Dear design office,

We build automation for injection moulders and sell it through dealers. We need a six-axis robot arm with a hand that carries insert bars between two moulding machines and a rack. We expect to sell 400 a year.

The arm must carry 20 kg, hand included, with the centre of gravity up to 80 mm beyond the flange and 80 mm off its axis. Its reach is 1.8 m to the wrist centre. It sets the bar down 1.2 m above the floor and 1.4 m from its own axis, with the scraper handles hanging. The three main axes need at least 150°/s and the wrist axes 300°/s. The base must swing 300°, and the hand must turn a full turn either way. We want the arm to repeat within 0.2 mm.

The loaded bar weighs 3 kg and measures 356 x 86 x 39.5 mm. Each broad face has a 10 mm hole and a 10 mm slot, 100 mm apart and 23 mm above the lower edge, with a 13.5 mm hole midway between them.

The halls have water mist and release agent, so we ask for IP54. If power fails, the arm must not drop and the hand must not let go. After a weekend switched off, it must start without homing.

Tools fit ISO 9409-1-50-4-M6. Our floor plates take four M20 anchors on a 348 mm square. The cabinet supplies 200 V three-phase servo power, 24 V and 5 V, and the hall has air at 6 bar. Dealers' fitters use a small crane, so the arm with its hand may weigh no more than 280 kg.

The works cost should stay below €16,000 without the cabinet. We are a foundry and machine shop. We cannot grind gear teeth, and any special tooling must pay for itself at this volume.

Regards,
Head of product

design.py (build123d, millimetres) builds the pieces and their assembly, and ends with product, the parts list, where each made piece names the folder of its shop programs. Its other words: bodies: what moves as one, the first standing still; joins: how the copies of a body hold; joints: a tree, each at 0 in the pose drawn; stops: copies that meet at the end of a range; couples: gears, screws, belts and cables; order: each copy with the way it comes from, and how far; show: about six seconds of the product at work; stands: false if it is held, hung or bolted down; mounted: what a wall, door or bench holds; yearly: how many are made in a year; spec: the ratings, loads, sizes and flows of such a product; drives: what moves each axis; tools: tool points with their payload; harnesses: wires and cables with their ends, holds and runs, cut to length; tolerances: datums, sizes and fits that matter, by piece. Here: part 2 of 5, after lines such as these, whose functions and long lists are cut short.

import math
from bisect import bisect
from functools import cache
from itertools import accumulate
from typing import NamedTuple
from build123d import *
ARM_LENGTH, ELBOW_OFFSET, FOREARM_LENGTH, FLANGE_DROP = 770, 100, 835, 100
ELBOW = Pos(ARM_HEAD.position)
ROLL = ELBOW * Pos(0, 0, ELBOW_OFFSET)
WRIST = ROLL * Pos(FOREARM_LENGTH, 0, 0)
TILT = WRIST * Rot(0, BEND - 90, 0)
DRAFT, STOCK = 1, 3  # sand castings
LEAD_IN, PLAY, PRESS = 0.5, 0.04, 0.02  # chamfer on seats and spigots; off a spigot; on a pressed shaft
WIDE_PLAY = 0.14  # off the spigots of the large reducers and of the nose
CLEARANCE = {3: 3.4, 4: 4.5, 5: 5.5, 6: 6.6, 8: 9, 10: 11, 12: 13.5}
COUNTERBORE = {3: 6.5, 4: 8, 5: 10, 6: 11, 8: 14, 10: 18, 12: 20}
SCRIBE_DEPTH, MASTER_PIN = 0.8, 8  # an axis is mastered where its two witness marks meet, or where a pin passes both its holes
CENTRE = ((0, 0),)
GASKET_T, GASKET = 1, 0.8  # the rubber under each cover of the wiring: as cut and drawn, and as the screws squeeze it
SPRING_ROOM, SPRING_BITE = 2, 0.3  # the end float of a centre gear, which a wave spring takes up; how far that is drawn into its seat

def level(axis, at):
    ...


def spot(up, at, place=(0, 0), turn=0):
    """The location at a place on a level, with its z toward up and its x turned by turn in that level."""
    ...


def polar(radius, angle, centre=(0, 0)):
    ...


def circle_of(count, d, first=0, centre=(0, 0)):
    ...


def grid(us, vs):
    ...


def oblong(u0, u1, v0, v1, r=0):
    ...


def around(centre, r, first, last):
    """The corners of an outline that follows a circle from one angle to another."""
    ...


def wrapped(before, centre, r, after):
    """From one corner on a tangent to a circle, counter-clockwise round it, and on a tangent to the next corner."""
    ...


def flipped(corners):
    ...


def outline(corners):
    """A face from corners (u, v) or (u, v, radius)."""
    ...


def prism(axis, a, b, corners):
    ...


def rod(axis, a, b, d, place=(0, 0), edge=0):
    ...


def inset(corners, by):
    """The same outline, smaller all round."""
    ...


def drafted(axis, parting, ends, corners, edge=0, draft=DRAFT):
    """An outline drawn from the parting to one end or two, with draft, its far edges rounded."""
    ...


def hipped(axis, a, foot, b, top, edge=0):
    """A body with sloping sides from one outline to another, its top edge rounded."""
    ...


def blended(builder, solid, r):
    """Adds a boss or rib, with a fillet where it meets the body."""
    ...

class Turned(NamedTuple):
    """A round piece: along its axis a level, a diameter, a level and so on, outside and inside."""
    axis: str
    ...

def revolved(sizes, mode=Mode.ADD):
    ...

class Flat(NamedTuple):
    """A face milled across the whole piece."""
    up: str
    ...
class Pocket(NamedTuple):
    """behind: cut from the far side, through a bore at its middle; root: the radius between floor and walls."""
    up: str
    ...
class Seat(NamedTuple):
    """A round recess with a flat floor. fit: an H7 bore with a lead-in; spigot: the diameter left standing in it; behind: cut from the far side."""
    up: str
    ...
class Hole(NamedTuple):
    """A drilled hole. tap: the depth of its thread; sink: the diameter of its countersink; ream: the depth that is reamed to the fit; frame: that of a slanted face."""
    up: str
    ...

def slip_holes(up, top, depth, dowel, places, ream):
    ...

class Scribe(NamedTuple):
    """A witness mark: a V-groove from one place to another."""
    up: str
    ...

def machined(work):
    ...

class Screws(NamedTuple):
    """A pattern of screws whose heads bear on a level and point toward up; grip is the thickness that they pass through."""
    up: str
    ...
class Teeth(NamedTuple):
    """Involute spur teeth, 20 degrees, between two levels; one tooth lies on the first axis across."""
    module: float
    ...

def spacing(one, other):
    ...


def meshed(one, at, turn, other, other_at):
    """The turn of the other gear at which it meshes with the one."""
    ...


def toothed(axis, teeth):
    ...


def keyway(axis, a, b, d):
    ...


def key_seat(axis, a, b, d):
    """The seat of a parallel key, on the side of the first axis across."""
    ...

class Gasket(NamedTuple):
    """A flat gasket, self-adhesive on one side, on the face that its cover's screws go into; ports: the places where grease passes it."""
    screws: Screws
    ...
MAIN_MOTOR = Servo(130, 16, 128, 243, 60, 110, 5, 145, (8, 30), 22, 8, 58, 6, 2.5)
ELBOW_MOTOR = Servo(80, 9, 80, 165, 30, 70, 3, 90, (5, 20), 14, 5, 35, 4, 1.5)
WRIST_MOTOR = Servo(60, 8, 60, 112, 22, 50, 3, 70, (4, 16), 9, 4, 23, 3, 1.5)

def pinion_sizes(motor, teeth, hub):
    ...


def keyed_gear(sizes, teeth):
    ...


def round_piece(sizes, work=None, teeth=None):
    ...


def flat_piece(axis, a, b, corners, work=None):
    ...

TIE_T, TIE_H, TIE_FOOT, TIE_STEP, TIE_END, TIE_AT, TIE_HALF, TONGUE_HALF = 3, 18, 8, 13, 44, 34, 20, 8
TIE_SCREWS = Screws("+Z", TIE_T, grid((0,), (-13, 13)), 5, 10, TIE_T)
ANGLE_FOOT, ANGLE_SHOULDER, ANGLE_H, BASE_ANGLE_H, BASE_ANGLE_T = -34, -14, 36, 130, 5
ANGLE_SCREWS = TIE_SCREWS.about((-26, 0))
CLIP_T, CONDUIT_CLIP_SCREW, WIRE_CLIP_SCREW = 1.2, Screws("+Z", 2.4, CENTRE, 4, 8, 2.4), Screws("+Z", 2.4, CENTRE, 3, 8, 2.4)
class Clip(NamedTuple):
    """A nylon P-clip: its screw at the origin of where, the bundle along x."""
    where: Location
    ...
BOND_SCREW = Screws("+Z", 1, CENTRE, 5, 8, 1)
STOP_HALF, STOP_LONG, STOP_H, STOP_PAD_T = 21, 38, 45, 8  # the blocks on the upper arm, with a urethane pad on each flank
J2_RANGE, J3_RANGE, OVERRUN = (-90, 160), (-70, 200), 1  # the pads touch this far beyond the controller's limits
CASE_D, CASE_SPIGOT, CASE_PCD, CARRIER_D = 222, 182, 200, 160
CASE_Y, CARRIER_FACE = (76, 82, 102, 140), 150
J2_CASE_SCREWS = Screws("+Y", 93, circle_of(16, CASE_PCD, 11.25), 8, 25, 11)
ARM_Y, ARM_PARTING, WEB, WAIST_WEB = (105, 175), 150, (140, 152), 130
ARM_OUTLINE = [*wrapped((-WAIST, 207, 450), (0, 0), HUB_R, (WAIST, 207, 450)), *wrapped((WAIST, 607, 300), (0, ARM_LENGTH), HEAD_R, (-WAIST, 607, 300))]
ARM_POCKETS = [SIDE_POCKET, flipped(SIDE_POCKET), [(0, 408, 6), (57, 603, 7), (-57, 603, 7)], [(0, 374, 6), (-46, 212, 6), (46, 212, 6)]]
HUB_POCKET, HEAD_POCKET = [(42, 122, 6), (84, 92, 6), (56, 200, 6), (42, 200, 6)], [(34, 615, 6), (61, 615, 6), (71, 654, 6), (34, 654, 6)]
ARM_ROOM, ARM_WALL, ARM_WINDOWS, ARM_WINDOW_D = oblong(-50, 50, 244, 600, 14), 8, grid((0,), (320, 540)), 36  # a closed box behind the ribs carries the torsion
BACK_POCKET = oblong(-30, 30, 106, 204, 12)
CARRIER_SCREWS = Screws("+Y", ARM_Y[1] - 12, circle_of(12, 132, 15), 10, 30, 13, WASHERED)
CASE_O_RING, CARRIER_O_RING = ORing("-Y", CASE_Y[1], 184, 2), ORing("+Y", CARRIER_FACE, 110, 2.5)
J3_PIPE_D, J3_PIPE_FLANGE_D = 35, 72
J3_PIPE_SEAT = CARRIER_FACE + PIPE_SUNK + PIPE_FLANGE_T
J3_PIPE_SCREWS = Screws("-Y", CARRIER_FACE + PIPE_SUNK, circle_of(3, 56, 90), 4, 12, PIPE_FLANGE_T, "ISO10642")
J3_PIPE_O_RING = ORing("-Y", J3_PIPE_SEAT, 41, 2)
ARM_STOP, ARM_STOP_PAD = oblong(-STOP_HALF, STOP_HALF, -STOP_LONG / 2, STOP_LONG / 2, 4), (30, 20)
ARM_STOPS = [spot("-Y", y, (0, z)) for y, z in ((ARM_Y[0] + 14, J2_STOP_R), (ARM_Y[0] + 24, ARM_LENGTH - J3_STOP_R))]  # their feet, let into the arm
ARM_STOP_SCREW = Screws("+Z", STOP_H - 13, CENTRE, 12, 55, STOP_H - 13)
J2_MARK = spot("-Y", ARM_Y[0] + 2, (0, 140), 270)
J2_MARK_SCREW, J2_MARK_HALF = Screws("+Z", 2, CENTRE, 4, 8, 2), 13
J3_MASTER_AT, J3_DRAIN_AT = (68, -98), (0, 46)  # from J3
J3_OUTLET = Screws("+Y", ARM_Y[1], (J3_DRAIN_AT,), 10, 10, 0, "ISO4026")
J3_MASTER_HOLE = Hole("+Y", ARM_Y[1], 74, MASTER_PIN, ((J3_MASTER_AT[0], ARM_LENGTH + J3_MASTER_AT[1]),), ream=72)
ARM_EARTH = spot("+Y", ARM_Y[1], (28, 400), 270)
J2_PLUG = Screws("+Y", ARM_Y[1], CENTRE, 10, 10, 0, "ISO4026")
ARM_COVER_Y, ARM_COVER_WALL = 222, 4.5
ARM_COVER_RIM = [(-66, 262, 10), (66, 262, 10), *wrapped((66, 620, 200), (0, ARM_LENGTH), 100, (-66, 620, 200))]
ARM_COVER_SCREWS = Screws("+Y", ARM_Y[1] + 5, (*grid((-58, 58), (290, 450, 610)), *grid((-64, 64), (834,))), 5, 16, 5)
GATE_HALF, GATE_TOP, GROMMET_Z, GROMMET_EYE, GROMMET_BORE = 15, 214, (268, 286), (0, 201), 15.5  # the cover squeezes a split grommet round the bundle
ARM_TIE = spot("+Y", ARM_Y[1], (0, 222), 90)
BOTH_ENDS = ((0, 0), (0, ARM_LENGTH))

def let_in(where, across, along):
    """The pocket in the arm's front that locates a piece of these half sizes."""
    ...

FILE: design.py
UPPER_ARM_WORK = {
    "back face": Flat("+Y", ARM_Y[1]),
    "bolt circles": [f for end in BOTH_ENDS for f in CARRIER_SCREWS.about(end).holes(12)],
    "cover threads": [ARM_COVER_SCREWS.tapped(), TIE_SCREWS.at_spot(ARM_TIE, "+Y").tapped()],
    "earth thread": BOND_SCREW.at_spot(ARM_EARTH, "+Y").tapped(10),
    "grease ports": [J2_PLUG.tapped(26), J3_OUTLET.about(BOTH_ENDS[1]).tapped(26)],
    "cable mouth": Seat("+Y", ARM_Y[1], 163, 44, ((0, ARM_LENGTH - 4),)),
    "reducer seats": [Seat("-Y", 140, 145, 180, BOTH_ENDS), Seat("-Y", 145, CARRIER_FACE, CARRIER_D, BOTH_ENDS, fit=True)],
    "pipe seat": [Seat("-Y", CARRIER_FACE, J3_PIPE_SEAT, J3_PIPE_FLANGE_D, BOTH_ENDS[1:], fit=True), Seat("-Y", J3_PIPE_SEAT, 164, 34, BOTH_ENDS[1:]), J3_PIPE_SCREWS.about(BOTH_ENDS[1]).tapped()],
    "pipe seal": J3_PIPE_O_RING.groove()._replace(places=BOTH_ENDS[1:]),
    "stop seats": [f for stop in ARM_STOPS for f in (let_in(stop, STOP_HALF, STOP_LONG / 2), ARM_STOP_SCREW.at_spot(stop, "-Y").tapped(26))],
    "mark seat": [let_in(J2_MARK, J2_MARK_HALF, J2_MARK_HALF), J2_MARK_SCREW.at_spot(J2_MARK, "-Y").tapped()],
}


@cache
def upper_arm_body():
    with BuildPart() as body:
        add(drafted("Y", ARM_PARTING, (ARM_Y[0], ARM_Y[1] + STOCK), ARM_OUTLINE, 5))
        for pocket in ARM_POCKETS:
            add(drafted("Y", ARM_Y[0] - 1, (WAIST_WEB,), pocket, 3, 2.5), mode=Mode.SUBTRACT)
        for pocket in (HUB_POCKET, flipped(HUB_POCKET), HEAD_POCKET, flipped(HEAD_POCKET)):
            add(drafted("Y", ARM_Y[0] - 1, (WEB[0],), pocket, 3, 2.5), mode=Mode.SUBTRACT)
        for end in BOTH_ENDS:
            add(drafted("Y", ARM_Y[0] - 1, (142,), around(end, 97, 0, 360), 3, 2), mode=Mode.SUBTRACT)
        add(drafted("Y", ARM_Y[1] + STOCK + 1, (WEB[1],), BACK_POCKET, 5, 2.5), mode=Mode.SUBTRACT)
    return body.part


@cache
def upper_arm_room():
    back = ARM_Y[1] - ARM_WALL
    with BuildPart() as room:
        add(drafted("Y", ARM_PARTING, (WAIST_WEB + ARM_WALL, back), ARM_ROOM, 5))
        for at in ARM_WINDOWS:  # the core hangs in two windows with thickened rims, under the cover
            add(drafted("Y", back + 1, (back - 7,), around(at, ARM_WINDOW_D / 2 + 14, 0, 360), 3, 20), mode=Mode.SUBTRACT)
            add(rod("Y", ARM_PARTING, ARM_Y[1] + STOCK + 1, ARM_WINDOW_D, at))
    return room.part


def make_upper_arm():
    with BuildPart() as arm:
        add(upper_arm_body())
        add(upper_arm_room(), mode=Mode.SUBTRACT)
        machined({**UPPER_ARM_WORK, "mastering hole": J3_MASTER_HOLE})
    return arm.part


ARM_COVER_WORK = {"joint face": Flat("-Y", ARM_Y[1] + GASKET), "cable gate": Pocket("-Y", ARM_Y[1], GATE_TOP, oblong(-GATE_HALF, GATE_HALF, 250, 320, 7)), "screw holes": ARM_COVER_SCREWS.spotfaced(4)}


def arm_hump(w=0):
    return hipped("Y", ARM_Y[1] - 2, oblong(w - 50, 50 - w, 268 + w, 838 - w, 40 - w), ARM_COVER_Y - w, oblong(w - 38, 38 - w, 276 + w, 822 - w, 34 - w), 14 - w)


@cache
def arm_cover_body():
    with BuildPart() as body:
        add(drafted("Y", ARM_Y[1] - 2, (ARM_Y[1] + 7,), ARM_COVER_RIM, 2, 3))
        blended(body, arm_hump(), 3)
    return body.part


def make_arm_cover():
    with BuildPart() as cover:
        add(arm_cover_body())
        add(arm_hump(ARM_COVER_WALL), mode=Mode.SUBTRACT)
        machined(ARM_COVER_WORK)
    return cover.part


def make_arm_grommet():
    a, b = GROMMET_Z
    return flat_piece("Z", a, b, oblong(-GATE_HALF - 0.5, GATE_HALF + 0.5, ARM_Y[1] + GASKET_T, GATE_TOP + 1), {"eye": Hole("+Z", b, b - a + 1, GROMMET_BORE, (GROMMET_EYE,))})


@cache
def make_arm_stop():
    return flat_piece("Z", 0, STOP_H, ARM_STOP, {"screw hole": ARM_STOP_SCREW.holes(13)})


@cache
def make_stop_pad():
    long, high = ARM_STOP_PAD
    return flat_piece("X", STOP_HALF, STOP_HALF + STOP_PAD_T, oblong(-long / 2, long / 2, STOP_H - high, STOP_H, 2))


def notched(u0, u1, half):
    """A mark plate, with its notch in the middle of the edge u1."""
    return [(u0, -half, 4), (u1, -half, 4), (u1, -1.5), (u1 - 3, 0), (u1, 1.5), (u1, half, 4), (u0, half, 4)]


J2_MARK_PLATE = notched(-J2_MARK_HALF, J2_MARK_HALF, J2_MARK_HALF)


def make_j2_mark_plate():
    return flat_piece("Z", 0, J2_MARK_SCREW.grip, J2_MARK_PLATE, {"screw hole": J2_MARK_SCREW.holes()})


def make_case(screws):
    a, b, c, d = CASE_Y
    return round_piece(Turned("Y", (a, CASE_SPIGOT - WIDE_PLAY, b, CASE_D, c, 184, d), (a, CARRIER_D + 0.06, 99.95, 170.1, 122.05, CARRIER_D + 0.06, d)), {"holes": [*screws.holes(9), CASE_O_RING.groove()]})


def make_carrier(bore, *grease_ways):
    return round_piece(Turned("Y", (82, CARRIER_D - PLAY, 100, 170, 122, CARRIER_D - PLAY, CARRIER_FACE), (82, *bore, CARRIER_FACE)), {"holes": [CARRIER_SCREWS.tapped(), CARRIER_O_RING.groove(), *grease_ways]})


J2_INPUT_SCREW = Screws("+Z", 84, CENTRE, 6, 35, 26)


def make_j2_input_gear():
    teeth = Teeth(1.5, 18, 68, 84)
    with BuildPart() as gear:
        revolved(Turned("Z", (MAIN_MOTOR.shoulder, 38, 63, 22, teeth.a, teeth.tip, teeth.b), (MAIN_MOTOR.shoulder, MAIN_MOTOR.shaft, 59, CLEARANCE[6], teeth.b)))
        toothed("Z", teeth)
        keyway("Z", MAIN_MOTOR.shoulder, 59, MAIN_MOTOR.shaft)
    return gear.part


# ---------------------------------------------------------------- J3 drive and elbow housing: origin on J3
ELBOW_OUTLINE = [(-124, -110, 48), (157, -110, 16), (157, 186, 12), (-124, 186, 26)]
ELBOW_BACK = [(-109, -108, 70), (155, -108, 20), (155, 180, 14), (-104, 180, 70)]
ELBOW_ROOM = [(-114, -100, 38), (128, -100, 14), (128, 175, 14), (-114, 175, 18)]
ELBOW_ROOM_BACK = [(-106, -96, 56), (125, -96, 16), (125, 170, 14), (-102, 170, 58)]
ELBOW_Y, ELBOW_FLOOR, J3_MOTOR_FACE = (-78, CASE_Y[1]), 66, 36
J4_CENTRE, NOSE_X, NOSE_D, BARREL_D = (0, ELBOW_OFFSET), (159, 198), 156, 110
EARS, TOP_PAD, TOP_PAD_Z = ((-56, 189), (18, 189), (-126, -50)), (86, 150), 200
J3_PINION, J3_WHEEL = Teeth(1.25, 22, 21, 36), Teeth(1.25, 78, 58, 70)
J3_MOTOR_AT = (-spacing(J3_PINION, J3_WHEEL), 0)
J3_RATIO, J3_BEARING, J3_BEARING_Y, J3_SEAL = 32.54, (45, 58, 7), (47, 123), (J3_PIPE_D, 47, 7)
J3_SPRING, J3_SPRING_SEAT, J3_GEAR_FLOOR = (50.5, 57.5, 0.5), J3_BEARING_Y[0] - SPRING_ROOM, J3_BEARING_Y[0] + J3_BEARING[2]
J3_MOTOR = ELBOW * spot("+Y", J3_MOTOR_FACE, J3_MOTOR_AT, 270)
J3_WHEEL_TURN = ELBOW * Rot(0, -meshed(J3_PINION, J3_MOTOR_AT, 270, J3_WHEEL, (0, 0)), 0)
J3_CASE_SCREWS = J2_CASE_SCREWS._replace(places=circle_of(12, CASE_PCD, 15))
J3_MOTOR_SCREWS = ELBOW_MOTOR.screws("-Y", J3_MOTOR_FACE, J3_MOTOR_AT)
J3_WHEEL_SCREWS = Screws("-Y", J3_WHEEL.a, circle_of(6, 63), 4, 20, J3_WHEEL.b - J3_WHEEL.a, "ISO10642")
J3_PLUG = Screws("-X", -110, ((62, -39),), 10, 10, 0, "ISO4026")  # the inlet, in the rear wall
# J4's grease goes in by a long nipple through the rear wall, passes spur pair, strain wave gear and rear bearing, and leaves by the housing's back
J4_INLET_AT, J4_INLET_X, J4_INLET_HOLE, J4_DRAIN_AT = (31, 10), -121, 16, (143, -16)  # from J4
J4_OUTLET = Screws("+Y", ELBOW_Y[1], (J4_DRAIN_AT,), 10, 10, 0, "ISO4026")
ELBOW_EARTHS = [spot("-Y", J3_MOTOR_FACE, at, turn) for at, turn in (((30, -28), 315), ((-10, 46), 135))]
NOSE_PCD, BARREL_END, GEAR_CASE_END, GEAR_CASE_HALF = 122, 82, 130, 64
GEAR_CASE_FRONT, GEAR_CASE_DOWELS = oblong(-GEAR_CASE_HALF, GEAR_CASE_HALF, -GEAR_CASE_HALF, GEAR_CASE_HALF, 38), circle_of(2, 128, 33)
NOSE_SCREWS = Screws("+X", 175, circle_of(8, NOSE_PCD), 6, 30, 175 - NOSE_X[0])
GEAR_CASE_SCREWS = Screws("+X", NOSE_X[0] - 7, circle_of(4, 132, 57), 6, 35, NOSE_X[0] - 7 - GEAR_CASE_END)
HATCH_X, HATCH_BACK, HATCH_Z = (-123, -120), -28, (80, 146)  # the window lets the J4 motor slide back, and a driver reach its screws
HATCH, HATCH_SEAT = [(ELBOW_Y[0], 67), (-14, 67, 6), (-14, 159, 6), (ELBOW_Y[0], 159)], HATCH_X[1] + GASKET  # its near edge is part of the cover's face
HATCH_SCREWS = Screws("-X", HATCH_X[0], grid((-70, -21), (73.5, 152.5)), 4, 10, HATCH_SEAT - HATCH_X[0], "ISO10642")
HATCH_GASKET = Gasket(HATCH_SCREWS, [*HATCH, (ELBOW_Y[0], HATCH_Z[1]), *((HATCH_BACK, z, 6.5) for z in HATCH_Z[::-1]), (ELBOW_Y[0], HATCH_Z[0])])
SECTOR_R, SECTOR_MIDDLE, SECTOR_SPAN, SECTOR_TOP = (116, 144), 25, (-25, 25), ELBOW_Y[1] + 20  # the J3 stop on the housing's back
SECTOR_SCREW_ANGLE, SECTOR_DOWEL_ANGLE = 21, 9  # either side of its middle


def sector_pair(angle, middle=0):
    return tuple(polar(sum(SECTOR_R) / 2, middle + side * angle) for side in (-1, 1))


SECTOR_SCREWS = Screws("+Y", SECTOR_TOP - 11, sector_pair(SECTOR_SCREW_ANGLE, SECTOR_MIDDLE), 10, 25, 9)
SECTOR_DOWELS = sector_pair(SECTOR_DOWEL_ANGLE, SECTOR_MIDDLE)
COVER_FLANGE, COVER_WALL = 8, 5
ELBOW_COVER_SCREWS = Screws("-Y", ELBOW_Y[0] - 6, (*grid((140,), (-96, -15, 78, 167)), *EARS), 5, 16, 6)
BOX_BRACKET_SCREWS = Screws("+Z", TOP_PAD_Z + 6, grid((98, 136), (-22, 22)), 6, 16, 6, "ISO10642")
OUTLET_AT, OUTLET_X = (-42, -59), 155
ELBOW_WORK = {
    "J3 face": Flat("+Y", ELBOW_Y[1]),
    "J3 seat": [Seat("+Y", ELBOW_Y[1], CASE_Y[0] - 1, CASE_SPIGOT, fit=True), J3_CASE_SCREWS.tapped(22)],
    "gear chamber": [Seat("+Y", CASE_Y[0] - 1, J3_GEAR_FLOOR, 104), Seat("+Y", CASE_Y[0] - 1, J3_MOTOR_FACE - 4, 40, (J3_MOTOR_AT,))],
    "centre bearing seat": [Seat("+Y", J3_GEAR_FLOOR, J3_SPRING_SEAT, J3_BEARING[1], fit=True), Seat("+Y", J3_SPRING_SEAT, J3_MOTOR_FACE - 4, 39)],
    "stop seat": [SECTOR_SCREWS.tapped(), Hole("+Y", ELBOW_Y[1], 12, 8, SECTOR_DOWELS, ream=10)],
    "mastering hole": Hole("+Y", ELBOW_Y[1], 12, MASTER_PIN, (J3_MASTER_AT,), sink=MASTER_PIN + 1, ream=10),
    "cover face": [Flat("-Y", ELBOW_Y[0]), ELBOW_COVER_SCREWS.tapped()],
    "J3 motor face": Pocket("-Y", J3_MOTOR_FACE - 5, J3_MOTOR_FACE, oblong(-103.5, 48, -43, 62, 10.5)),
    "J3 motor seat": [Seat("-Y", J3_MOTOR_FACE, J3_MOTOR_FACE + 3.5, ELBOW_MOTOR.pilot, (J3_MOTOR_AT,), fit=True)],
    "seal seat": Seat("-Y", J3_MOTOR_FACE, J3_MOTOR_FACE + J3_SEAL[2], J3_SEAL[1], fit=True),
    "nose face": Flat("+X", NOSE_X[0]),
    "nose seat": [Seat("+X", NOSE_X[0], 122, BARREL_D, (J4_CENTRE,), fit=True), NOSE_SCREWS.about(J4_CENTRE).tapped()],
    "gear case seat": [Pocket("-X", GEAR_CASE_END - 10, GEAR_CASE_END, [(y, z + ELBOW_OFFSET, r) for y, z, r in inset(GEAR_CASE_FRONT, -0.5)], behind=True), *GEAR_CASE_SCREWS.about(J4_CENTRE).holes(7),
                       slip_holes("+X", NOSE_X[0], 32, 6, tuple((y, z + ELBOW_OFFSET) for y, z in GEAR_CASE_DOWELS), ream=30)],
    "hatch": [Pocket("-X", HATCH_X[0] - 2, HATCH_SEAT, oblong(-95, -13, 66, 160, 6.5)), Pocket("-X", HATCH_SEAT, -109, oblong(-95, HATCH_BACK, *HATCH_Z, 6.5)), HATCH_SCREWS.tapped(18)],
    "J3 grease inlet": [Seat("-X", J3_PLUG.at - 6, J3_PLUG.at, 14, J3_PLUG.places), J3_PLUG.port(80)],
    "J4 grease inlet": Seat("-X", J4_INLET_X, -104, J4_INLET_HOLE, ((J4_INLET_AT[0], ELBOW_OFFSET + J4_INLET_AT[1]),)),
    "J4 grease outlet": J4_OUTLET.about(J4_CENTRE).port(33),
    "user outlet": [Seat("+X", NOSE_X[0], OUTLET_X, 32, (OUTLET_AT,)), Hole("+X", OUTLET_X, 32, 20, (OUTLET_AT,), tap=14)],
    "bracket pad": [Flat("+Z", TOP_PAD_Z), BOX_BRACKET_SCREWS.tapped()],
}
ELBOW_DEEP_THREADS = [J3_MOTOR_SCREWS.tapped(), *(BOND_SCREW.at_spot(earth, "-Y").tapped() for earth in ELBOW_EARTHS)]


@cache
def elbow_body():
    """The outside as cast; the mould parts at y = 0."""
    near, far = ELBOW_Y[0] - STOCK, ELBOW_Y[1] + STOCK
    with BuildPart() as body:
        add([drafted("Y", 0, (near,), ELBOW_OUTLINE, 2), hipped("Y", 0, ELBOW_OUTLINE, far, ELBOW_BACK, 4)])
        add(rod("X", 140, 170, NOSE_D - 4, J4_CENTRE) & drafted("Y", 0, (-80, 80), oblong(130, NOSE_X[0] + STOCK + 1, 0, 200)))
        blended(body, drafted("Y", 0, (-36, 36), oblong(*TOP_PAD, 170, TOP_PAD_Z + STOCK, 4), 2), 4)
        for ear in EARS:
            add(drafted("Y", 0, (near, 14), around(ear, 10, 0, 360), 2))
    return body.part


@cache
def elbow_room():
    with BuildPart() as room:
        add(hipped("Y", ELBOW_Y[0] - 10, ELBOW_ROOM, ELBOW_FLOOR, ELBOW_ROOM_BACK, 6))
        add(drafted("Y", ELBOW_FLOOR + 2, (J3_MOTOR_FACE - STOCK,), [(-130, -47), *around((0, 0), 60, -96, 96), (-130, 47)], draft=2), mode=Mode.SUBTRACT)  # over the J3 gears
    return room.part


def make_elbow_housing():
    with BuildPart() as housing:
        add(elbow_body())
        add(elbow_room(), mode=Mode.SUBTRACT)
        machined({**ELBOW_WORK, "motor and earth threads": ELBOW_DEEP_THREADS})
    return housing.part


def sector_end(limit, side, r):
    """The corner where the sector's rim of radius r, run on straight, meets the face of the pad at that limit of J3."""
    angle, rim = -90 - SECTOR_MIDDLE - limit + side * OVERRUN, SECTOR_SPAN[side < 0]
    lean = math.radians((side * (rim - angle)) % 360)
    return *polar(r * math.tan(lean) - (STOP_HALF + STOP_PAD_T) / math.cos(lean), rim - 90 * side, polar(r, rim)), 2


SECTOR = [*(sector_end(J3_RANGE[0], 1, r) for r in SECTOR_R), *around((0, 0), SECTOR_R[1], *SECTOR_SPAN),
          *(sector_end(J3_RANGE[1], -1, r) for r in SECTOR_R[::-1]), *around((0, 0), SECTOR_R[0], *SECTOR_SPAN[::-1])]
SECTOR_WORK = {"screw holes": SECTOR_SCREWS._replace(places=sector_pair(SECTOR_SCREW_ANGLE)).holes(11), "dowel holes": slip_holes("+Y", SECTOR_TOP, 22, 8, sector_pair(SECTOR_DOWEL_ANGLE), ream=20.5)}


def make_j3_stop():
    return flat_piece("Y", ELBOW_Y[1], SECTOR_TOP, SECTOR, SECTOR_WORK)


def make_hatch():
    return flat_piece("X", *HATCH_X, HATCH, {"screw holes": HATCH_SCREWS.holes()})


def lobe(centre, angle, back, r=9):
    """The corners of an ear that points along an angle, its middle that far outside the edge."""
    foot = polar(-back, angle, centre)
    return [polar(r, angle - 90, foot), *((*polar(r * math.sqrt(2), angle + side, centre), r - 1) for side in (-45, 45)), polar(r, angle + 90, foot)]


ELBOW_RIM = inset(ELBOW_OUTLINE, 1.5)
ELBOW_GASKET = Gasket(ELBOW_COVER_SCREWS, [*ELBOW_RIM[:3], *(corner for ear in EARS[1::-1] for corner in lobe(ear, 90, ear[1] - ELBOW_RIM[3][1])), ELBOW_RIM[3],
                                           *lobe(EARS[2], 180, ELBOW_RIM[3][0] - EARS[2][0])], (ELBOW_ROOM,))

COVER_HUMPS = [((-120, 128, -104, 178, 24), -128, (-112, 112, -95, 171, 26), 16), ((-118, 126, -102, 150, 26), -180, (-104, 56, -82, 60, 16), 11)]  # foot, height, top, edge
COVER_RIB, COVER_RIB_HALF = [(56, -176), (131, -84), (108, -84)], 5
ELBOW_COVER_WORK = {"joint face": Flat("+Y", ELBOW_Y[0] - GASKET), "screw holes": ELBOW_COVER_SCREWS.spotfaced(4)}


def elbow_hump(wall=0):
    low, high = (hipped("Y", ELBOW_Y[0] + 2, inset(oblong(*foot), wall), y + wall, inset(oblong(*top), wall), edge - wall) for foot, y, top, edge in COVER_HUMPS)
    return low.fuse(high)


@cache
def elbow_cover_body():
    with BuildPart() as body:
        add(drafted("Y", ELBOW_Y[0] + 2, (ELBOW_Y[0] - COVER_FLANGE,), [(-123, -109, 30), (156, -109, 15), (156, 185, 11), (-123, 185, 25)], 2, 3))
        for ear in EARS:
            add(drafted("Y", ELBOW_Y[0] + 2, (ELBOW_Y[0] - COVER_FLANGE - 1,), around(ear, 9, 0, 360), 1, 3))
        add(elbow_hump())
        add(prism("Z", -10, 10, COVER_RIB) & drafted("Y", ELBOW_Y[0], (COVER_HUMPS[1][1],), oblong(40, 150, -COVER_RIB_HALF, COVER_RIB_HALF), draft=1.5))
    return body.part


def make_elbow_cover():
    with BuildPart() as cover:
        add(elbow_cover_body())
        add(elbow_hump(COVER_WALL), mode=Mode.SUBTRACT)
        machined(ELBOW_COVER_WORK)
    return cover.part


J3_PIPE = Turned("Y", (J3_MOTOR_FACE - 2, J3_PIPE_D, J3_PIPE_SCREWS.at, J3_PIPE_FLANGE_D - PLAY, J3_PIPE_SEAT), (J3_MOTOR_FACE - 2, J3_PIPE_D - 4, J3_PIPE_SEAT))
J3_PINION_SIZES = pinion_sizes(ELBOW_MOTOR, J3_PINION, 24)
J3_WHEEL_SIZES = Turned("Y", (J3_WHEEL.a, J3_WHEEL.tip, J3_WHEEL.b), (J3_WHEEL.a, 49, J3_WHEEL.b))


def make_j3_pipe():
    return round_piece(J3_PIPE, {"screw holes": J3_PIPE_SCREWS.holes()})


def make_j3_pinion():
    return keyed_gear(J3_PINION_SIZES, J3_PINION)


def make_j3_wheel():
    return round_piece(J3_WHEEL_SIZES, {"screw holes": J3_WHEEL_SCREWS.holes()}, J3_WHEEL)


def make_j3_sun():
    (near, far), seat = J3_BEARING_Y, J3_BEARING[0] + 0.01
    return round_piece(Turned("Y", (near, seat, J3_GEAR_FLOOR, 49 - PLAY, J3_WHEEL.b, 72, 79, 55, 120, 48.5, far, seat, 130), (near, J3_PIPE_D + 2, 130)), {"holes": J3_WHEEL_SCREWS.tapped()})


# ---------------------------------------------------------------- J4 drive: origin on J4 above J3
# Nose, spindle, strain wave gear and wheel are one cartridge, which goes in from the front; the spur pair gears down by 1.7 and sets the motor aside for the cables
J4_RATIO, J4_PINION, J4_WHEEL = 50, Teeth(1, 46, 11, 24), Teeth(1, 78, 45, 55)
J4_MOTOR_AT = polar(spacing(J4_PINION, J4_WHEEL), 168)
LID_X, GEAR_FLOOR, GEAR_CASE_STEP = (32, 42), 56, 70
J4_MOTOR, J4_ROTOR = (ROLL * spot("+X", LID_X[0], J4_MOTOR_AT, turn) for turn in (270, meshed(J4_WHEEL, (0, 0), 0, J4_PINION, J4_MOTOR_AT)))
SPINDLE_BEARING, SPINDLE_BEARING_X, HUB_BEARING, HUB_BEARING_X = (50, 80, 16), (116, 159), (25, 37, 7), (J4_WHEEL.a, 70)
NOSE_SEAL, LID_SEAL, SPINDLE_END, SPINDLE_FACE, SPINDLE_BORE = (56, 80, 8), (25, 35, 7), 104, 199, 22
SPLINE_X, SPLINE_PILOT, CUP_BOSS, CUP_PILOT, WHEEL_SEAT, HUB_END = 62, 90, 100, 26, 44, HUB_BEARING_X[1] + HUB_BEARING[2]  # size 32 cup set
J4_SPLINE_SCREWS = Screws("-X", SPLINE_X, circle_of(12, 100, 15), 5, 30, BARREL_END - SPLINE_X)
J4_CUP_SCREWS = Screws("-X", CUP_BOSS - 5, circle_of(10, 38), 5, 20, SPINDLE_END - CUP_BOSS + 5)
J4_WHEEL_SCREWS = Screws("-X", J4_WHEEL.a, circle_of(6, 57), 4, 16, J4_WHEEL.b - J4_WHEEL.a, "ISO10642")
GEAR_LID_SCREWS = Screws("-X", LID_X[0], (*(polar(49, a) for a in (30, 105, 225, 280, 335)), (-85, -23), (-85, 49)), 4, 20, 10)
J4_MOTOR_SCREWS = WRIST_MOTOR.screws("-X", LID_X[0], J4_MOTOR_AT)
J4_NIPPLE = 10, 160  # thread, length
J3_TIE, J4_TIE = spot("-X", LID_X[0], (-8, -86), 180), spot("-X", LID_X[0], (0, 7), 270)
GEAR_DOWELS = (polar(49, 0), (-62, -28))
FOREARM_SCREWS, FOREARM_DOWEL = Screws("+X", 213, circle_of(8, 128, 22.5), 6, 25, 14), (polar(62, 12),)
MOTOR_LOBE = (-94, -30, 10), (-94, 56, 10)
GEAR_CASE = wrapped(MOTOR_LOBE[0], (0, 0), 60, MOTOR_LOBE[1])
GEAR_LID = [MOTOR_LOBE[0], (-22, -52, 11), (-22, -109, 5), (6, -109, 5), (6, -60, 11), *wrapped((22, -53, 20), (0, 0), 55, MOTOR_LOBE[1])]  # its tail carries a tie bracket
GEAR_CASE_WORK = {
    "reducer room": Seat("+X", GEAR_CASE_END, GEAR_FLOOR, BARREL_D + 1),
    "housing threads": [GEAR_CASE_SCREWS.tapped(), Hole("+X", GEAR_CASE_END, 11, 6, GEAR_CASE_DOWELS, ream=9)],
    "gear rooms": [Seat("-X", LID_X[1], GEAR_FLOOR + 0.5, J4_WHEEL.tip + 4), Seat("-X", LID_X[1], SPLINE_X + 1, J4_PINION.tip + 4, (J4_MOTOR_AT,))],
    "lid threads": [GEAR_LID_SCREWS.tapped(), Hole("-X", LID_X[1], 9, 4, GEAR_DOWELS, ream=7)],
}
GEAR_LID_WORK = {
    "seal seat": [Seat("+X", LID_X[1], LID_X[1] - LID_SEAL[2], LID_SEAL[1], fit=True), Seat("+X", LID_X[1] - LID_SEAL[2], LID_X[0] - 0.5, LID_SEAL[0] + 3)],
    "dowel holes": slip_holes("-X", LID_X[0], 12, 4, GEAR_DOWELS, ream=11),
    "motor pilot": [Seat("-X", LID_X[0], LID_X[1] + 0.5, WRIST_MOTOR.pilot, (J4_MOTOR_AT,), fit=True), J4_MOTOR_SCREWS.tapped(12)],
    "screw holes": GEAR_LID_SCREWS.holes(),
    "grease inlet": Hole("-X", LID_X[0], 16, J4_NIPPLE[0], (J4_INLET_AT,), tap=13),
    "bracket threads": [TIE_SCREWS.at_spot(J3_TIE, "-X").tapped(12), ANGLE_SCREWS.at_spot(J4_TIE, "-X").tapped(12)],
}
NOSE_RIB = SPINDLE_BEARING_X[0] + SPINDLE_BEARING[2]
NOSE = Turned("X", (BARREL_END, BARREL_D - WIDE_PLAY, NOSE_X[0], NOSE_D, NOSE_X[1]),
              (BARREL_END, SPLINE_PILOT, BARREL_END + 4, 87, SPINDLE_END + 6, 80 - PRESS, NOSE_RIB, 72, SPINDLE_BEARING_X[1], 80 - PRESS, 184, 142, NOSE_X[1]))
MARK_Y, MARK_PLATE = -75, notched(173, 197, 21)
MARK_SCREWS = Screws("-Y", MARK_Y - 2, grid((190,), (-16, 16)), 4, 6, 2)
NOSE_WORK = {"screw holes": NOSE_SCREWS.holes(9), "spline threads": J4_SPLINE_SCREWS.tapped(), "zero mark seat": [Flat("-Y", MARK_Y), MARK_SCREWS.tapped(9)], "dimple": Seat("-Y", MARK_Y, -67, 6, ((190, 35),)),
             "grease outlet": Seat("+Y", BARREL_D / 2, 28, 8, (J4_DRAIN_AT,))}
SPINDLE = Turned("X", (SPINDLE_END, 50.01, 175, 56, 185, 140, SPINDLE_FACE, 100 - PLAY, SPINDLE_FACE + 4), (SPINDLE_END, CUP_PILOT, SPINDLE_END + 5, SPINDLE_BORE, SPINDLE_FACE + 4))
SPINDLE_THREAD, SPINDLE_RELIEF, CLIP_GROOVE = (50, 1.5, SPINDLE_END, 115), (115, 118, 47.6), (J4_WHEEL.a - 1.3, J4_WHEEL.a, 23.9)  # DIN 471 25
SPINDLE_WORK = {"forearm threads": [FOREARM_SCREWS.tapped(16), Hole("+X", SPINDLE_FACE, 8, 6, FOREARM_DOWEL, ream=6)], "flexspline threads": J4_CUP_SCREWS.tapped(),
                "access holes": Hole("+X", SPINDLE_FACE, 15, COUNTERBORE[6], NOSE_SCREWS.places)}
J4_PIPE = Turned("X", (LID_X[0] + 1, HUB_BEARING[0] - PLAY / 2, HUB_END, 28, J4_CUP_SCREWS.at, 48, CUP_BOSS, CUP_PILOT - PLAY / 2, SPINDLE_END + 4), (LID_X[0] + 1, 20, SPINDLE_END + 4))
J4_PIPE_HOLES = J4_CUP_SCREWS._replace(grip=CUP_BOSS - J4_CUP_SCREWS.at).holes()
J4_WHEEL_SIZES = Turned("X", (J4_WHEEL.a, J4_WHEEL.tip, J4_WHEEL.b), (J4_WHEEL.a, WHEEL_SEAT, J4_WHEEL.b))
J4_PINION_SIZES = pinion_sizes(WRIST_MOTOR, J4_PINION, 20)


def make_nose():
    return round_piece(NOSE, NOSE_WORK)


def make_mark_plate():
    return flat_piece("Y", MARK_Y - 2, MARK_Y, MARK_PLATE, {"screw holes": MARK_SCREWS.holes()})


def grooved_piece(sizes, groove, work):
    a, b, d = groove
    with BuildPart() as piece:
        revolved(sizes)
        revolved(Turned(sizes.axis, (a, d + 6, b), (a, d, b), 0), Mode.SUBTRACT)
        machined(work)
    return piece.part


def make_spindle():
    return grooved_piece(SPINDLE, SPINDLE_RELIEF, SPINDLE_WORK)


def make_j4_pipe():
    return grooved_piece(J4_PIPE, CLIP_GROOVE, {"screw holes": J4_PIPE_HOLES})


def make_j4_circular_spline():
    return round_piece(Turned("X", (SPLINE_X, BARREL_D - 2 * WIDE_PLAY, BARREL_END, SPLINE_PILOT - PLAY, BARREL_END + 3), (SPLINE_X, 82.1, BARREL_END + 3)), {"holes": J4_SPLINE_SCREWS.holes()})


def make_j4_flexspline():
    sizes = Turned("X", (SPLINE_X, 82, BARREL_END - 2, 81, SPINDLE_END - 1.5, 52, SPINDLE_END), (SPLINE_X, 80, SPINDLE_END - 2.5, CUP_PILOT, SPINDLE_END), 0)
    with BuildPart() as cup:
        revolved(sizes)
        revolved(Turned("X", (CUP_BOSS, 52, SPINDLE_END), (CUP_BOSS, CUP_PILOT, SPINDLE_END), 0))
        machined({"holes": J4_CUP_SCREWS.holes()})
    return cup.part


def make_j4_wave_generator():
    (rear, front), (_, outside, width) = HUB_BEARING_X, HUB_BEARING
    sizes = Turned("X", (rear, WHEEL_SEAT - PLAY, J4_WHEEL.b, 66, SPLINE_X + 2, 79.8, HUB_END), (rear, outside - PRESS, rear + width, 34, front, outside - PRESS, HUB_END))
    return round_piece(sizes, {"holes": J4_WHEEL_SCREWS.tapped()})


def make_j4_wheel():
    return round_piece(J4_WHEEL_SIZES, {"screw holes": J4_WHEEL_SCREWS.holes()}, J4_WHEEL)


def make_j4_pinion():
    return keyed_gear(J4_PINION_SIZES, J4_PINION)


def make_gear_case():
    with BuildPart() as case:
        add([prism("X", LID_X[1], GEAR_CASE_STEP, GEAR_CASE), prism("X", GEAR_CASE_STEP, GEAR_CASE_END, GEAR_CASE_FRONT)])
        machined(GEAR_CASE_WORK)
    return case.part


def make_gear_lid():
    return flat_piece("X", *LID_X, GEAR_LID, GEAR_LID_WORK)


def make_circlip():
    with BuildPart() as clip:  # DIN 471
        add([rod("Z", 0, 1.2, 28.5, (-0.7, 0)), prism("Z", 0, 1.2, oblong(10, 16.3, -5, 5, 1.5))])
        add([rod("Z", 0, 2, CLIP_GROOVE[2]), prism("Z", 0, 2, oblong(0, 18, -0.7, 0.7)), *(rod("Z", 0, 2, 2, (14, y)) for y in (-2.8, 2.8))], mode=Mode.SUBTRACT)
    return clip.part


def make_locknut():
    with BuildPart() as nut:  # KM 10
        revolved(Turned("X", (105, 70, 113, 58, 116), (105, 50, 116)))
        add([Rot(a, 0, 0) * prism("X", 105, 116, oblong(32.5, 36, -3, 3)) for a in range(0, 360, 90)], mode=Mode.SUBTRACT)
    return nut.part


# ---------------------------------------------------------------- forearm: origin on J4 above J3
TUBE_R, TUBE_WALL, FOREARM_FLANGE_D = 55, 7, 150
JOINT_X, JOINT_Y, JOINT_Z = (-246, -236), (-112, 12), 54  # the motor plate between forearm and wrist housing, from the wrist centre
FOREARM_END = FOREARM_LENGTH + JOINT_X[0]
FLARE_X, MOUTH = (350, 545), (-100, -10, 36, 6)  # the mouth's sides
NEAR_JOINT_SCREWS = Screws("-X", JOINT_X[0] - 15, grid((-97,), (-44, 44)), 6, 35, 25)  # on serrated washers, which bond the forearm to the wrist housing
FAR_JOINT_SCREWS = Screws("+X", JOINT_X[1] + 24, grid((1,), (-28, 28)), 6, 45, 34)
JOINT_DOWELS = ((-50, 45), (-40, -45))
SCALLOP_Y, SCALLOP_Z, SCALLOP_FROM = -91, 36, 440  # the scallops run out along the flare, so a straight driver reaches the near screws


def section(x, y0, y1, high, n):
    """The outline across the forearm; n is 2 for a circle and grows as it squares off. Both halves lean in from the parting by the draft."""
    y, half, lean, edges = (y0 + y1) / 2, (y1 - y0) / 2, math.tan(math.radians(1.5)) * high, []
    for top in (high, -high):
        turns = [k * math.pi / 400 for k in range(401)]
        rise = [abs(math.sin(t)) ** (2 / n) if 0 < k < 400 else 0 for k, t in enumerate(turns)]
        fine = [Vector(x, y + (half - lean * r) * math.copysign(abs(math.cos(t)) ** (2 / n), math.cos(t)), top * r) for t, r in zip(turns, rise)]
        run = [0, *accumulate((b - a).length for a, b in zip(fine, fine[1:]))]
        steps = [(bisect(run, s := run[-1] * k / 16) - 1, s) for k in range(1, 16)]
        points = [fine[0], *(fine[i] + (fine[i + 1] - fine[i]) * ((s - run[i]) / (run[i + 1] - run[i])) for i, s in steps), fine[-1]]
        edges.append(Edge.make_spline(points, [Vector(0, -lean, side * top).normalized() * (run[-1] / 16) for side in (1, -1)], parameters=list(range(17)), scale=False))
    return Wire(edges)


def flared(a, b, r, end):
    """A round tube of radius r that flares smoothly to the section end."""
    sections = []
    for k in range(21):
        x = a + (b - a) * k / 20
        t = min(max((x - FLARE_X[0]) / (FLARE_X[1] - FLARE_X[0]), 0), 1)
        y0, y1, high, slimness = (u + (v - u) * t * t * (3 - 2 * t) for u, v in zip((-r, r, r, 1 / 2), (*end[:3], 1 / end[3])))
        sections.append(section(x, y0, y1, high, 1 / slimness))
    return Solid.make_loft(sections)


def on_forearm(screws):
    return screws._replace(at=screws.at + FOREARM_LENGTH)


FOREARM_WORK = {
    "spindle face": [Flat("-X", SPINDLE_FACE), Seat("-X", SPINDLE_FACE, SPINDLE_FACE + 5, 100, fit=True), Hole("-X", SPINDLE_FACE, 9, 6, FOREARM_DOWEL, ream=7)],
    "flange": [Seat("+X", FOREARM_SCREWS.at + 6, FOREARM_SCREWS.at, FOREARM_FLANGE_D + 4, spigot=114, behind=True), Hole("-X", SPINDLE_FACE, 15, CLEARANCE[6], FOREARM_SCREWS.places)],
    "wrist face": [Flat("+X", FOREARM_END), on_forearm(FAR_JOINT_SCREWS).tapped(), Hole("+X", FOREARM_END, 15, CLEARANCE[6], NEAR_JOINT_SCREWS.places), slip_holes("+X", FOREARM_END, 10, 6, JOINT_DOWELS, ream=8)],
    "screw scallops": [Pocket("-Y", JOINT_Y[0] - 1, SCALLOP_Y, oblong(SCALLOP_FROM, FOREARM_END - 14, *zs, 3.2)) for zs in ((SCALLOP_Z, 62), (-62, -SCALLOP_Z))],
    "dimple": Seat("-Y", JOINT_Y[0] - 1, JOINT_Y[0] + 3, 5, ((FOREARM_END - 9, -18),)),
    "witness mark": Scribe("-Y", -FOREARM_FLANGE_D / 2, (SPINDLE_FACE - 3, 0), (FOREARM_SCREWS.at + 3, 0)),
}


@cache
def forearm_body():
    """The outside as cast; the mould parts at z = 0."""
    with BuildPart() as body:
        add(flared(SPINDLE_FACE + 6, FOREARM_END + 8, TUBE_R, (*JOINT_Y, JOINT_Z, 10)))
        add(rod("X", SPINDLE_FACE - 8, 220, FOREARM_FLANGE_D) & drafted("Z", 0, (-80, 80), oblong(180, FOREARM_SCREWS.at + STOCK + 0.5, -90, 90)))
        add(drafted("Z", 0, (-80, 80), oblong(SPINDLE_FACE - STOCK - 0.5, FOREARM_END + STOCK + 0.5, -130, 100)), mode=Mode.INTERSECT)
    return body.part


@cache
def forearm_room():
    y, z = SCALLOP_Y + TUBE_WALL, SCALLOP_Z - 5
    with BuildPart() as room:
        add(flared(SPINDLE_FACE - 12, FOREARM_END + 12, TUBE_R - TUBE_WALL, MOUTH))
        for zs in ((z, 70), (-70, -z)):  # the wall follows the scallops
            add(prism("X", SCALLOP_FROM - 10, FOREARM_END + 20, oblong(-130, y, *zs, 4)), mode=Mode.SUBTRACT)
    return room.part


def make_forearm():
    with BuildPart() as forearm:
        add(forearm_body())
        add(forearm_room(), mode=Mode.SUBTRACT)
        machined(FOREARM_WORK)
    return forearm.part


# ---------------------------------------------------------------- wrist housing and J5 drive: origin at the wrist centre
CHEEK_Y, CHEEK_Z, CHEEK_TIP = (-106, -44), 60, 64
WRIST_PINION, J5_WHEEL, HYPOID_RATIO, HYPOID_AT = Teeth(1, 20, 11, 24), Teeth(1, 48, -233, -223), 30, (-74, -16)
J5_MOTOR_AT = polar(spacing(WRIST_PINION, J5_WHEEL), 28, HYPOID_AT)
J5_MOTOR = WRIST * spot("+X", JOINT_X[0], J5_MOTOR_AT, 180)
HYPOID = WRIST * Pos(0, *HYPOID_AT) * Rot(meshed(WRIST_PINION, J5_MOTOR_AT, 180, J5_WHEEL, HYPOID_AT), 0, 0)
J5_MOTOR_SCREWS = WRIST_MOTOR.screws("-X", JOINT_X[0], J5_MOTOR_AT)
TIE_MOUNT, TIE_MOUNT_AT = spot("-X", JOINT_X[0], (-86, -27), 270), (-10.5, 100)
TIE_MOUNT_HALF, TIE_MOUNT_TONGUE = 10, [(10, 24, 10), (-6, 88, 10), (-6, 110, 2), (-18, 110, 2), (-18, 88, 10), (-10, 24, 10)]
TIE_MOUNT_SCREWS = Screws("+Z", TIE_T, grid((-27, -16), (4,)), 4, 12, TIE_T)
CABLE_WAY, SPUR_FLOOR = (-87, 24), -215
TAIL_BEARING, HEAD_BEARING, HEAD_BEARING_X = (15, 35, 24), (16, 22, 16), -66  # the tail pair takes the pinion's thrust, 3.1 kN at peak torque
HEAD_SEAT = 21.97  # 22 R6, which a drawn cup takes in light metal
HYPOID_D, SHIM = 92, 0.5  # one shim sets the pinion's depth and one the ring's, each chosen at assembly
TAIL_X, TAIL_SEAT, INLET_ROOM_END = SPUR_FLOOR - SHIM, SPUR_FLOOR + TAIL_BEARING[2], -174
J5_BEARING_Y = (-61, -46)  # crossed rollers 35 x 95 x 15
WIRE_FLOOR, PARTITION_Y, PARTITION_D, J5_SEAL = -95, -90, 108, (30, 40, 4)
CHEEK_FACE, WIRE_SEAT, COIL_FLOOR = CHEEK_Y[0] + GASKET, WIRE_FLOOR + 1.5, CHEEK_Y[0] + 8  # under the cover the turns of the coil have no room to cross
CHEEK_EARTHS = [spot("-Y", WIRE_SEAT, (x, -33), turn) for x, turn in ((-150, 90), (-133, 0))]
J5_OUTER_SCREWS = Screws("+Y", -50.5, tuple(polar(41.5, a) for a in (20, 65, 110, 155, 245, 290, 335)), 4, 20, 10.5)
J5_RING_SCREWS = Screws("-Y", -76, circle_of(10, 45, 18), 5, 40, 30)
RETAINER_SCREWS = Screws("-X", TAIL_X - 5, circle_of(4, 43, 45, HYPOID_AT), 4, 14, 5 + SHIM, "ISO10642")
PARTITION_SCREWS = Screws("-Y", COIL_FLOOR, circle_of(6, 100, 30), 3, 14, PARTITION_Y - COIL_FLOOR, "ISO10642")  # flush, as the J6 wires slide over them
MOTOR_PLATE_SCREWS = Screws("-X", JOINT_X[0], ((-72, 45), (-18, -45)), 4, 20, 10, "ISO10642")
HYPOID_SCREW = Screws("-X", J5_WHEEL.a - 3, CENTRE, 4, 12, 4)
WRIST_COVER_SCREWS = Screws("-Y", JOINT_Y[0], ((-209, 47), (-209, -47), *grid((-104, -34), (-53, 53)), *grid((45,), (-45, 45))), 4, 16, CHEEK_FACE - JOINT_Y[0], "ISO10642")
CONDUIT_CLIPS = [Clip(spot("-Y", JOINT_Y[0], at, turn), 16, CONDUIT_CLIP_SCREW) for at, turn in (((-226, -5), -20), ((-140, -37), -32))]
WIRE_CLIP = Clip(spot("-Y", WIRE_SEAT, (-64, -28), 168), 7, WIRE_CLIP_SCREW)  # it leads the bundle into its coil
J5_INLET_AT, J5_NIPPLE = (-180, -31), (8, 5)  # a grease gun fits only here; the two plugs close sight holes over the wiring
WRIST_PLUGS = Screws("-Y", JOINT_Y[0] + 1, ((-180, 31), (0, 0)), *J5_NIPPLE, 0, "ISO4026")
WRIST_PORTS = WRIST_PLUGS._replace(places=(J5_INLET_AT, *WRIST_PLUGS.places))
J5_OUTLET = Screws("+Z", 0, CENTRE, 8, 8, 0, "ISO4026")
J5_OUTLETS = [spot("-Z", 1 - CHEEK_Z, (18, -84)), spot("-Z", 0.5 - JOINT_Z, (-225, HYPOID_AT[0]))]  # under the ring gear and under the spur gears
J5_OUTLET_PORTS = [J5_OUTLET.at_spot(where, "-Z").port(20, 2) for where in J5_OUTLETS]


def cheek(rear, r=0):
    return [(rear, -JOINT_Z - 0.5, r), (-110, -CHEEK_Z, 300), (CHEEK_TIP, -CHEEK_Z, 32), (CHEEK_TIP, CHEEK_Z, 32), (-110, CHEEK_Z, 300), (rear, JOINT_Z + 0.5, r)]


WRIST_HOUSING_WORK = {
    "cover face": [Flat("-Y", CHEEK_FACE), WRIST_COVER_SCREWS.tapped()],
    "ring gear room": [Seat("-Y", CHEEK_FACE, PARTITION_Y, PARTITION_D, fit=True), Seat("-Y", PARTITION_Y, -78, HYPOID_D + 2), Seat("-Y", -78, J5_BEARING_Y[0], 73), PARTITION_SCREWS.tapped()],
    "grease inlet": Hole("-Y", CHEEK_FACE, 30, 5, (J5_INLET_AT,)),
    "clip seat": [Seat("-Y", WIRE_FLOOR - 1, WIRE_SEAT, 24, ((-65, -32),)), WIRE_CLIP.screw.at_spot(WIRE_CLIP.where, "-Y").tapped()],
    "earth seat": [Pocket("-Y", WIRE_FLOOR - 1, WIRE_SEAT, oblong(-159, -116, -40, -16, 6.5)), *(BOND_SCREW.at_spot(earth, "-Y").tapped() for earth in CHEEK_EARTHS)],
    "way of the tilting body": Pocket("+Y", CHEEK_Y[1] + 1, CHEEK_Y[1] - 2, oblong(-113, 90, -80, 80, 11)),
    "bearing seat": [Seat("+Y", CHEEK_Y[1] - 2, J5_BEARING_Y[0], 95, fit=True), J5_OUTER_SCREWS.tapped()],
    "witness mark": Scribe("+Y", CHEEK_Y[1] - 2, (0, 50), (0, CHEEK_Z)),
    "screw seats": Pocket("+Y", JOINT_Y[1] + 1, -7, oblong(FAR_JOINT_SCREWS.at, -185, -40, 40, 6.5)),
    "joint face": [Flat("-X", JOINT_X[1]), NEAR_JOINT_SCREWS.tapped(), Hole("-X", JOINT_X[1], 25, CLEARANCE[6], FAR_JOINT_SCREWS.places), Hole("-X", JOINT_X[1], 9, 6, JOINT_DOWELS, ream=7), MOTOR_PLATE_SCREWS.tapped()],
    "spur gear room": [Seat("-X", JOINT_X[1], SPUR_FLOOR, 55, (HYPOID_AT,)), Seat("-X", JOINT_X[1], SPUR_FLOOR, 28, (J5_MOTOR_AT,)), RETAINER_SCREWS.tapped()],
    "tail bearing seat": [Seat("-X", SPUR_FLOOR, TAIL_SEAT, TAIL_BEARING[1], (HYPOID_AT,), fit=True), Seat("-X", TAIL_SEAT, INLET_ROOM_END, 31, (HYPOID_AT,))],
    "pinion bore": [Hole("-X", INLET_ROOM_END, end - INLET_ROOM_END, d, (HYPOID_AT,), ream=(end - 1 - INLET_ROOM_END) * (d == HEAD_SEAT), fit="R6")
                    for d, end in ((HEAD_BEARING[1] + 2, HEAD_BEARING_X - 4), (HEAD_SEAT, HEAD_BEARING_X + HEAD_BEARING[2] + 1), (18, -24))],
    "cable way": Hole("-X", JOINT_X[1], 42, 13, (CABLE_WAY,)),
}


@cache
def wrist_housing_body():
    """The outside as cast; the mould parts at the cover's face."""
    near = CHEEK_Y[0] - STOCK
    with BuildPart() as body:
        add(drafted("Y", near, (JOINT_Y[1] + 5,), cheek(JOINT_X[1] - STOCK - 1)))
        add(prism("Z", -70, 70, [(-260, -130), (80, -130), (80, CHEEK_Y[1]), (-138, CHEEK_Y[1], 40), (-204, JOINT_Y[1], 30), (-260, JOINT_Y[1])]), mode=Mode.INTERSECT)
        fillet([e for f in body.faces() if f.normal_at().Y > 0.5 for e in f.edges() if abs(e.center().Z) > 20 or e.center().X > 60], 7)
        add(drafted("Y", CHEEK_Y[1] + 1, (PARTITION_Y + 5,), around((0, 0), 33, 0, 360), 4, 2), mode=Mode.SUBTRACT)  # bored through for the ring gear
        add(drafted("Y", JOINT_Y[1] + 1, (CHEEK_Y[1] - 4,), oblong(FAR_JOINT_SCREWS.at + 2, -66, -43, 43, 9), 3, 2), mode=Mode.SUBTRACT)
    return body.part


@cache
def wrist_housing_room():
    with BuildPart() as room:
        add(drafted("Y", CHEEK_Y[0] - STOCK - 1, (WIRE_FLOOR,), [(-200, -42, 12), (-110, -47, 200), *around((0, 0), 47, -90, 90), (-110, 47, 200), (-200, 42, 12)], 3, 2))
        add(drafted("Y", WIRE_FLOOR - 2, (-56,), oblong(-196, -82, 5, 38, 10), 4, 2))  # for the plugs
        add(drafted("Y", WIRE_FLOOR + 1, (CHEEK_Y[0] - STOCK - 2,), oblong(-215, J5_INLET_AT[0] + 10, -60, J5_INLET_AT[1] + 10, 9), draft=2), mode=Mode.SUBTRACT)  # boss of the grease inlet
    return room.part


def make_wrist_housing():
    with BuildPart() as housing:
        add(wrist_housing_body())
        add(wrist_housing_room(), mode=Mode.SUBTRACT)
        machined({**WRIST_HOUSING_WORK, "grease outlets": J5_OUTLET_PORTS})
    return housing.part


WRIST_COVER, WRIST_COVER_EDGE = cheek(JOINT_X[1], 4), 2
WRIST_COVER_WORK = {"screw holes": WRIST_COVER_SCREWS.holes(), "plug holes": [Seat("-Y", JOINT_Y[0], WRIST_PORTS.at, 16, WRIST_PORTS.places), WRIST_PORTS.tapped(8)],
                    "clip threads": [clip.screw.at_spot(clip.where, "-Y").tapped() for clip in CONDUIT_CLIPS]}
WRIST_GASKET = Gasket(WRIST_COVER_SCREWS, WRIST_COVER, ([(-200, -21, 3), (-170, -21, 9), (-170, -44, 3), *wrapped((-34, -46, 3), (0, 0), PARTITION_D / 2, (-34, 46, 3)), (-200, 42, 12)],), (J5_INLET_AT,))
MOTOR_PLATE = oblong(*JOINT_Y, -JOINT_Z, JOINT_Z, 10)
MOTOR_PLATE_WORK = {
    "motor seat": [Seat("-X", JOINT_X[0], JOINT_X[0] + 3.5, WRIST_MOTOR.pilot, (J5_MOTOR_AT,), fit=True), Seat("-X", JOINT_X[0] + 3.5, JOINT_X[1] + 0.5, 28, (J5_MOTOR_AT,)), J5_MOTOR_SCREWS.tapped(12)],
    "screw holes": [Hole("-X", JOINT_X[0], 11, CLEARANCE[6], NEAR_JOINT_SCREWS.places + FAR_JOINT_SCREWS.places), slip_holes("-X", JOINT_X[0], 12, 6, JOINT_DOWELS, ream=11), *MOTOR_PLATE_SCREWS.holes()],
    "cable way": Hole("-X", JOINT_X[0], 11, 13, (CABLE_WAY,)),
    "tie mount threads": TIE_MOUNT_SCREWS.at_spot(TIE_MOUNT, "-X").tapped(12),
    "room for washer and screw": [Seat("+X", JOINT_X[1], JOINT_X[1] - 1.5, 19, (HYPOID_AT,)), Seat("+X", JOINT_X[1] - 1.5, JOINT_X[1] - 5, 10, (HYPOID_AT,))],
}
WRIST_PINION_SIZES = pinion_sizes(WRIST_MOTOR, WRIST_PINION, 17)
J5_WHEEL_SIZES = Turned("X", (J5_WHEEL.a, J5_WHEEL.tip, J5_WHEEL.b, 20, TAIL_X), (J5_WHEEL.a, 12, TAIL_X), 0.3)
HYPOID_KEY = key_seat("X", -230, -218, 12)
SLEEVE_D, HORN, HORN_D, HORN_TIP = 26, TILT * Rot(0, 90, 0), 32, CHEEK_Y[0] + 1.7  # the sleeve ends in a horn, to which the inner end of the coil of J6 wires is tied
CABLE_SLEEVE = Turned("Y", (HORN_TIP, HORN_D, WIRE_FLOOR, SLEEVE_D + 0.09, -50.5), (HORN_TIP, 22, -50.5))  # the horn lies between ring gear and cover, should the press fit creep
CABLE_SLEEVE_WORK = {"window": Pocket("-Y", HORN_TIP, WIRE_FLOOR - 1, oblong(-24, 24, 4.5, 26, 6.5)), "tie hole": Hole("+X", HORN_D / 2, 7, 5, ((WIRE_FLOOR - 3.5, 0),))}
RETAINER = Turned("X", (RETAINER_SCREWS.at, 54, TAIL_X), (RETAINER_SCREWS.at, 29, TAIL_X), 0)
RETAINER_HOLES = RETAINER_SCREWS.about((-HYPOID_AT[0], -HYPOID_AT[1])).holes()
PARTITION = Turned("Y", (COIL_FLOOR, PARTITION_D - WIDE_PLAY, PARTITION_Y), (COIL_FLOOR, 50, WIRE_FLOOR, J5_SEAL[0] + 3, PARTITION_Y - J5_SEAL[2], J5_SEAL[1], PARTITION_Y), 0.3)


def make_wrist_cover():
    with BuildPart() as cover:
        extrude(level("Y", CHEEK_Y[0]) * outline(WRIST_COVER), CHEEK_Y[0] - JOINT_Y[0])
        fillet(cover.faces().sort_by(Axis.Y)[0].edges(), WRIST_COVER_EDGE)
        machined(WRIST_COVER_WORK)
    return cover.part


def make_cable_tie():
    band = [(JOINT_Y[0], -CHEEK_Z, 2), (CHEEK_Y[1], -CHEEK_Z, 6), (CHEEK_Y[1], CHEEK_Z, 6), (JOINT_Y[0], CHEEK_Z, 2)]
    with BuildPart() as tie:
        add([prism("X", -120, -115, inset(band, -1.2)), prism("X", -121.5, -113.5, oblong(-104, -96, CHEEK_Z + 0.5, CHEEK_Z + 6, 1))])
        add(prism("X", -120, -115, band), mode=Mode.SUBTRACT)
    return tie.part


def make_tie_mount():
    t, half = TIE_T, TIE_MOUNT_HALF
    with BuildPart() as mount:
        add(prism("Y", -TIE_HALF, TIE_HALF, [(ANGLE_FOOT, 0), (0, 0, 2 * t), (0, 120), (-t, 120), (-t, t, t), (ANGLE_FOOT, t)]))
        add(prism("X", ANGLE_FOOT, 0, [(-half, 0), (half, 0), *TIE_MOUNT_TONGUE]), mode=Mode.INTERSECT)
        machined({"screw holes": TIE_MOUNT_SCREWS.holes()})
    return mount.part


def make_motor_plate():
    return flat_piece("X", *JOINT_X, MOTOR_PLATE, MOTOR_PLATE_WORK)


def make_wrist_pinion():
    return keyed_gear(WRIST_PINION_SIZES, WRIST_PINION)


def make_j5_wheel():
    return keyed_gear(J5_WHEEL_SIZES, J5_WHEEL)


def make_cable_sleeve():
    return round_piece(CABLE_SLEEVE, CABLE_SLEEVE_WORK)


def make_retainer():
    return round_piece(RETAINER, {"screw holes": RETAINER_HOLES})


def make_partition():
    return round_piece(PARTITION, {"screw holes": PARTITION_SCREWS.holes()})


def make_hypoid_pinion():
    sizes = Turned("X", (J5_WHEEL.a + 1, 12 - PLAY / 2, SPUR_FLOOR, TAIL_BEARING[0] + 0.01, TAIL_SEAT - SHIM, 19, HEAD_BEARING_X - 6, HEAD_BEARING[0] - PLAY, -48, 15.6, -29), edge=0.3)
    return round_piece(sizes, {"shaft end": [HYPOID_KEY, HYPOID_SCREW.tapped()]})


def make_hypoid_ring():
    back = PARTITION_Y + 1  # seal neck, toothed disc, hub, spigot; the teeth face the bearing
    sizes = Turned("Y", (WIRE_FLOOR, J5_SEAL[0], back, HYPOID_D, back + 7, 60, J5_BEARING_Y[0] - SHIM, 35 - PLAY, -57), (WIRE_FLOOR, SLEEVE_D, -57))
    return round_piece(sizes, {"screw holes": J5_RING_SCREWS.holes(J5_RING_SCREWS.at - back)})
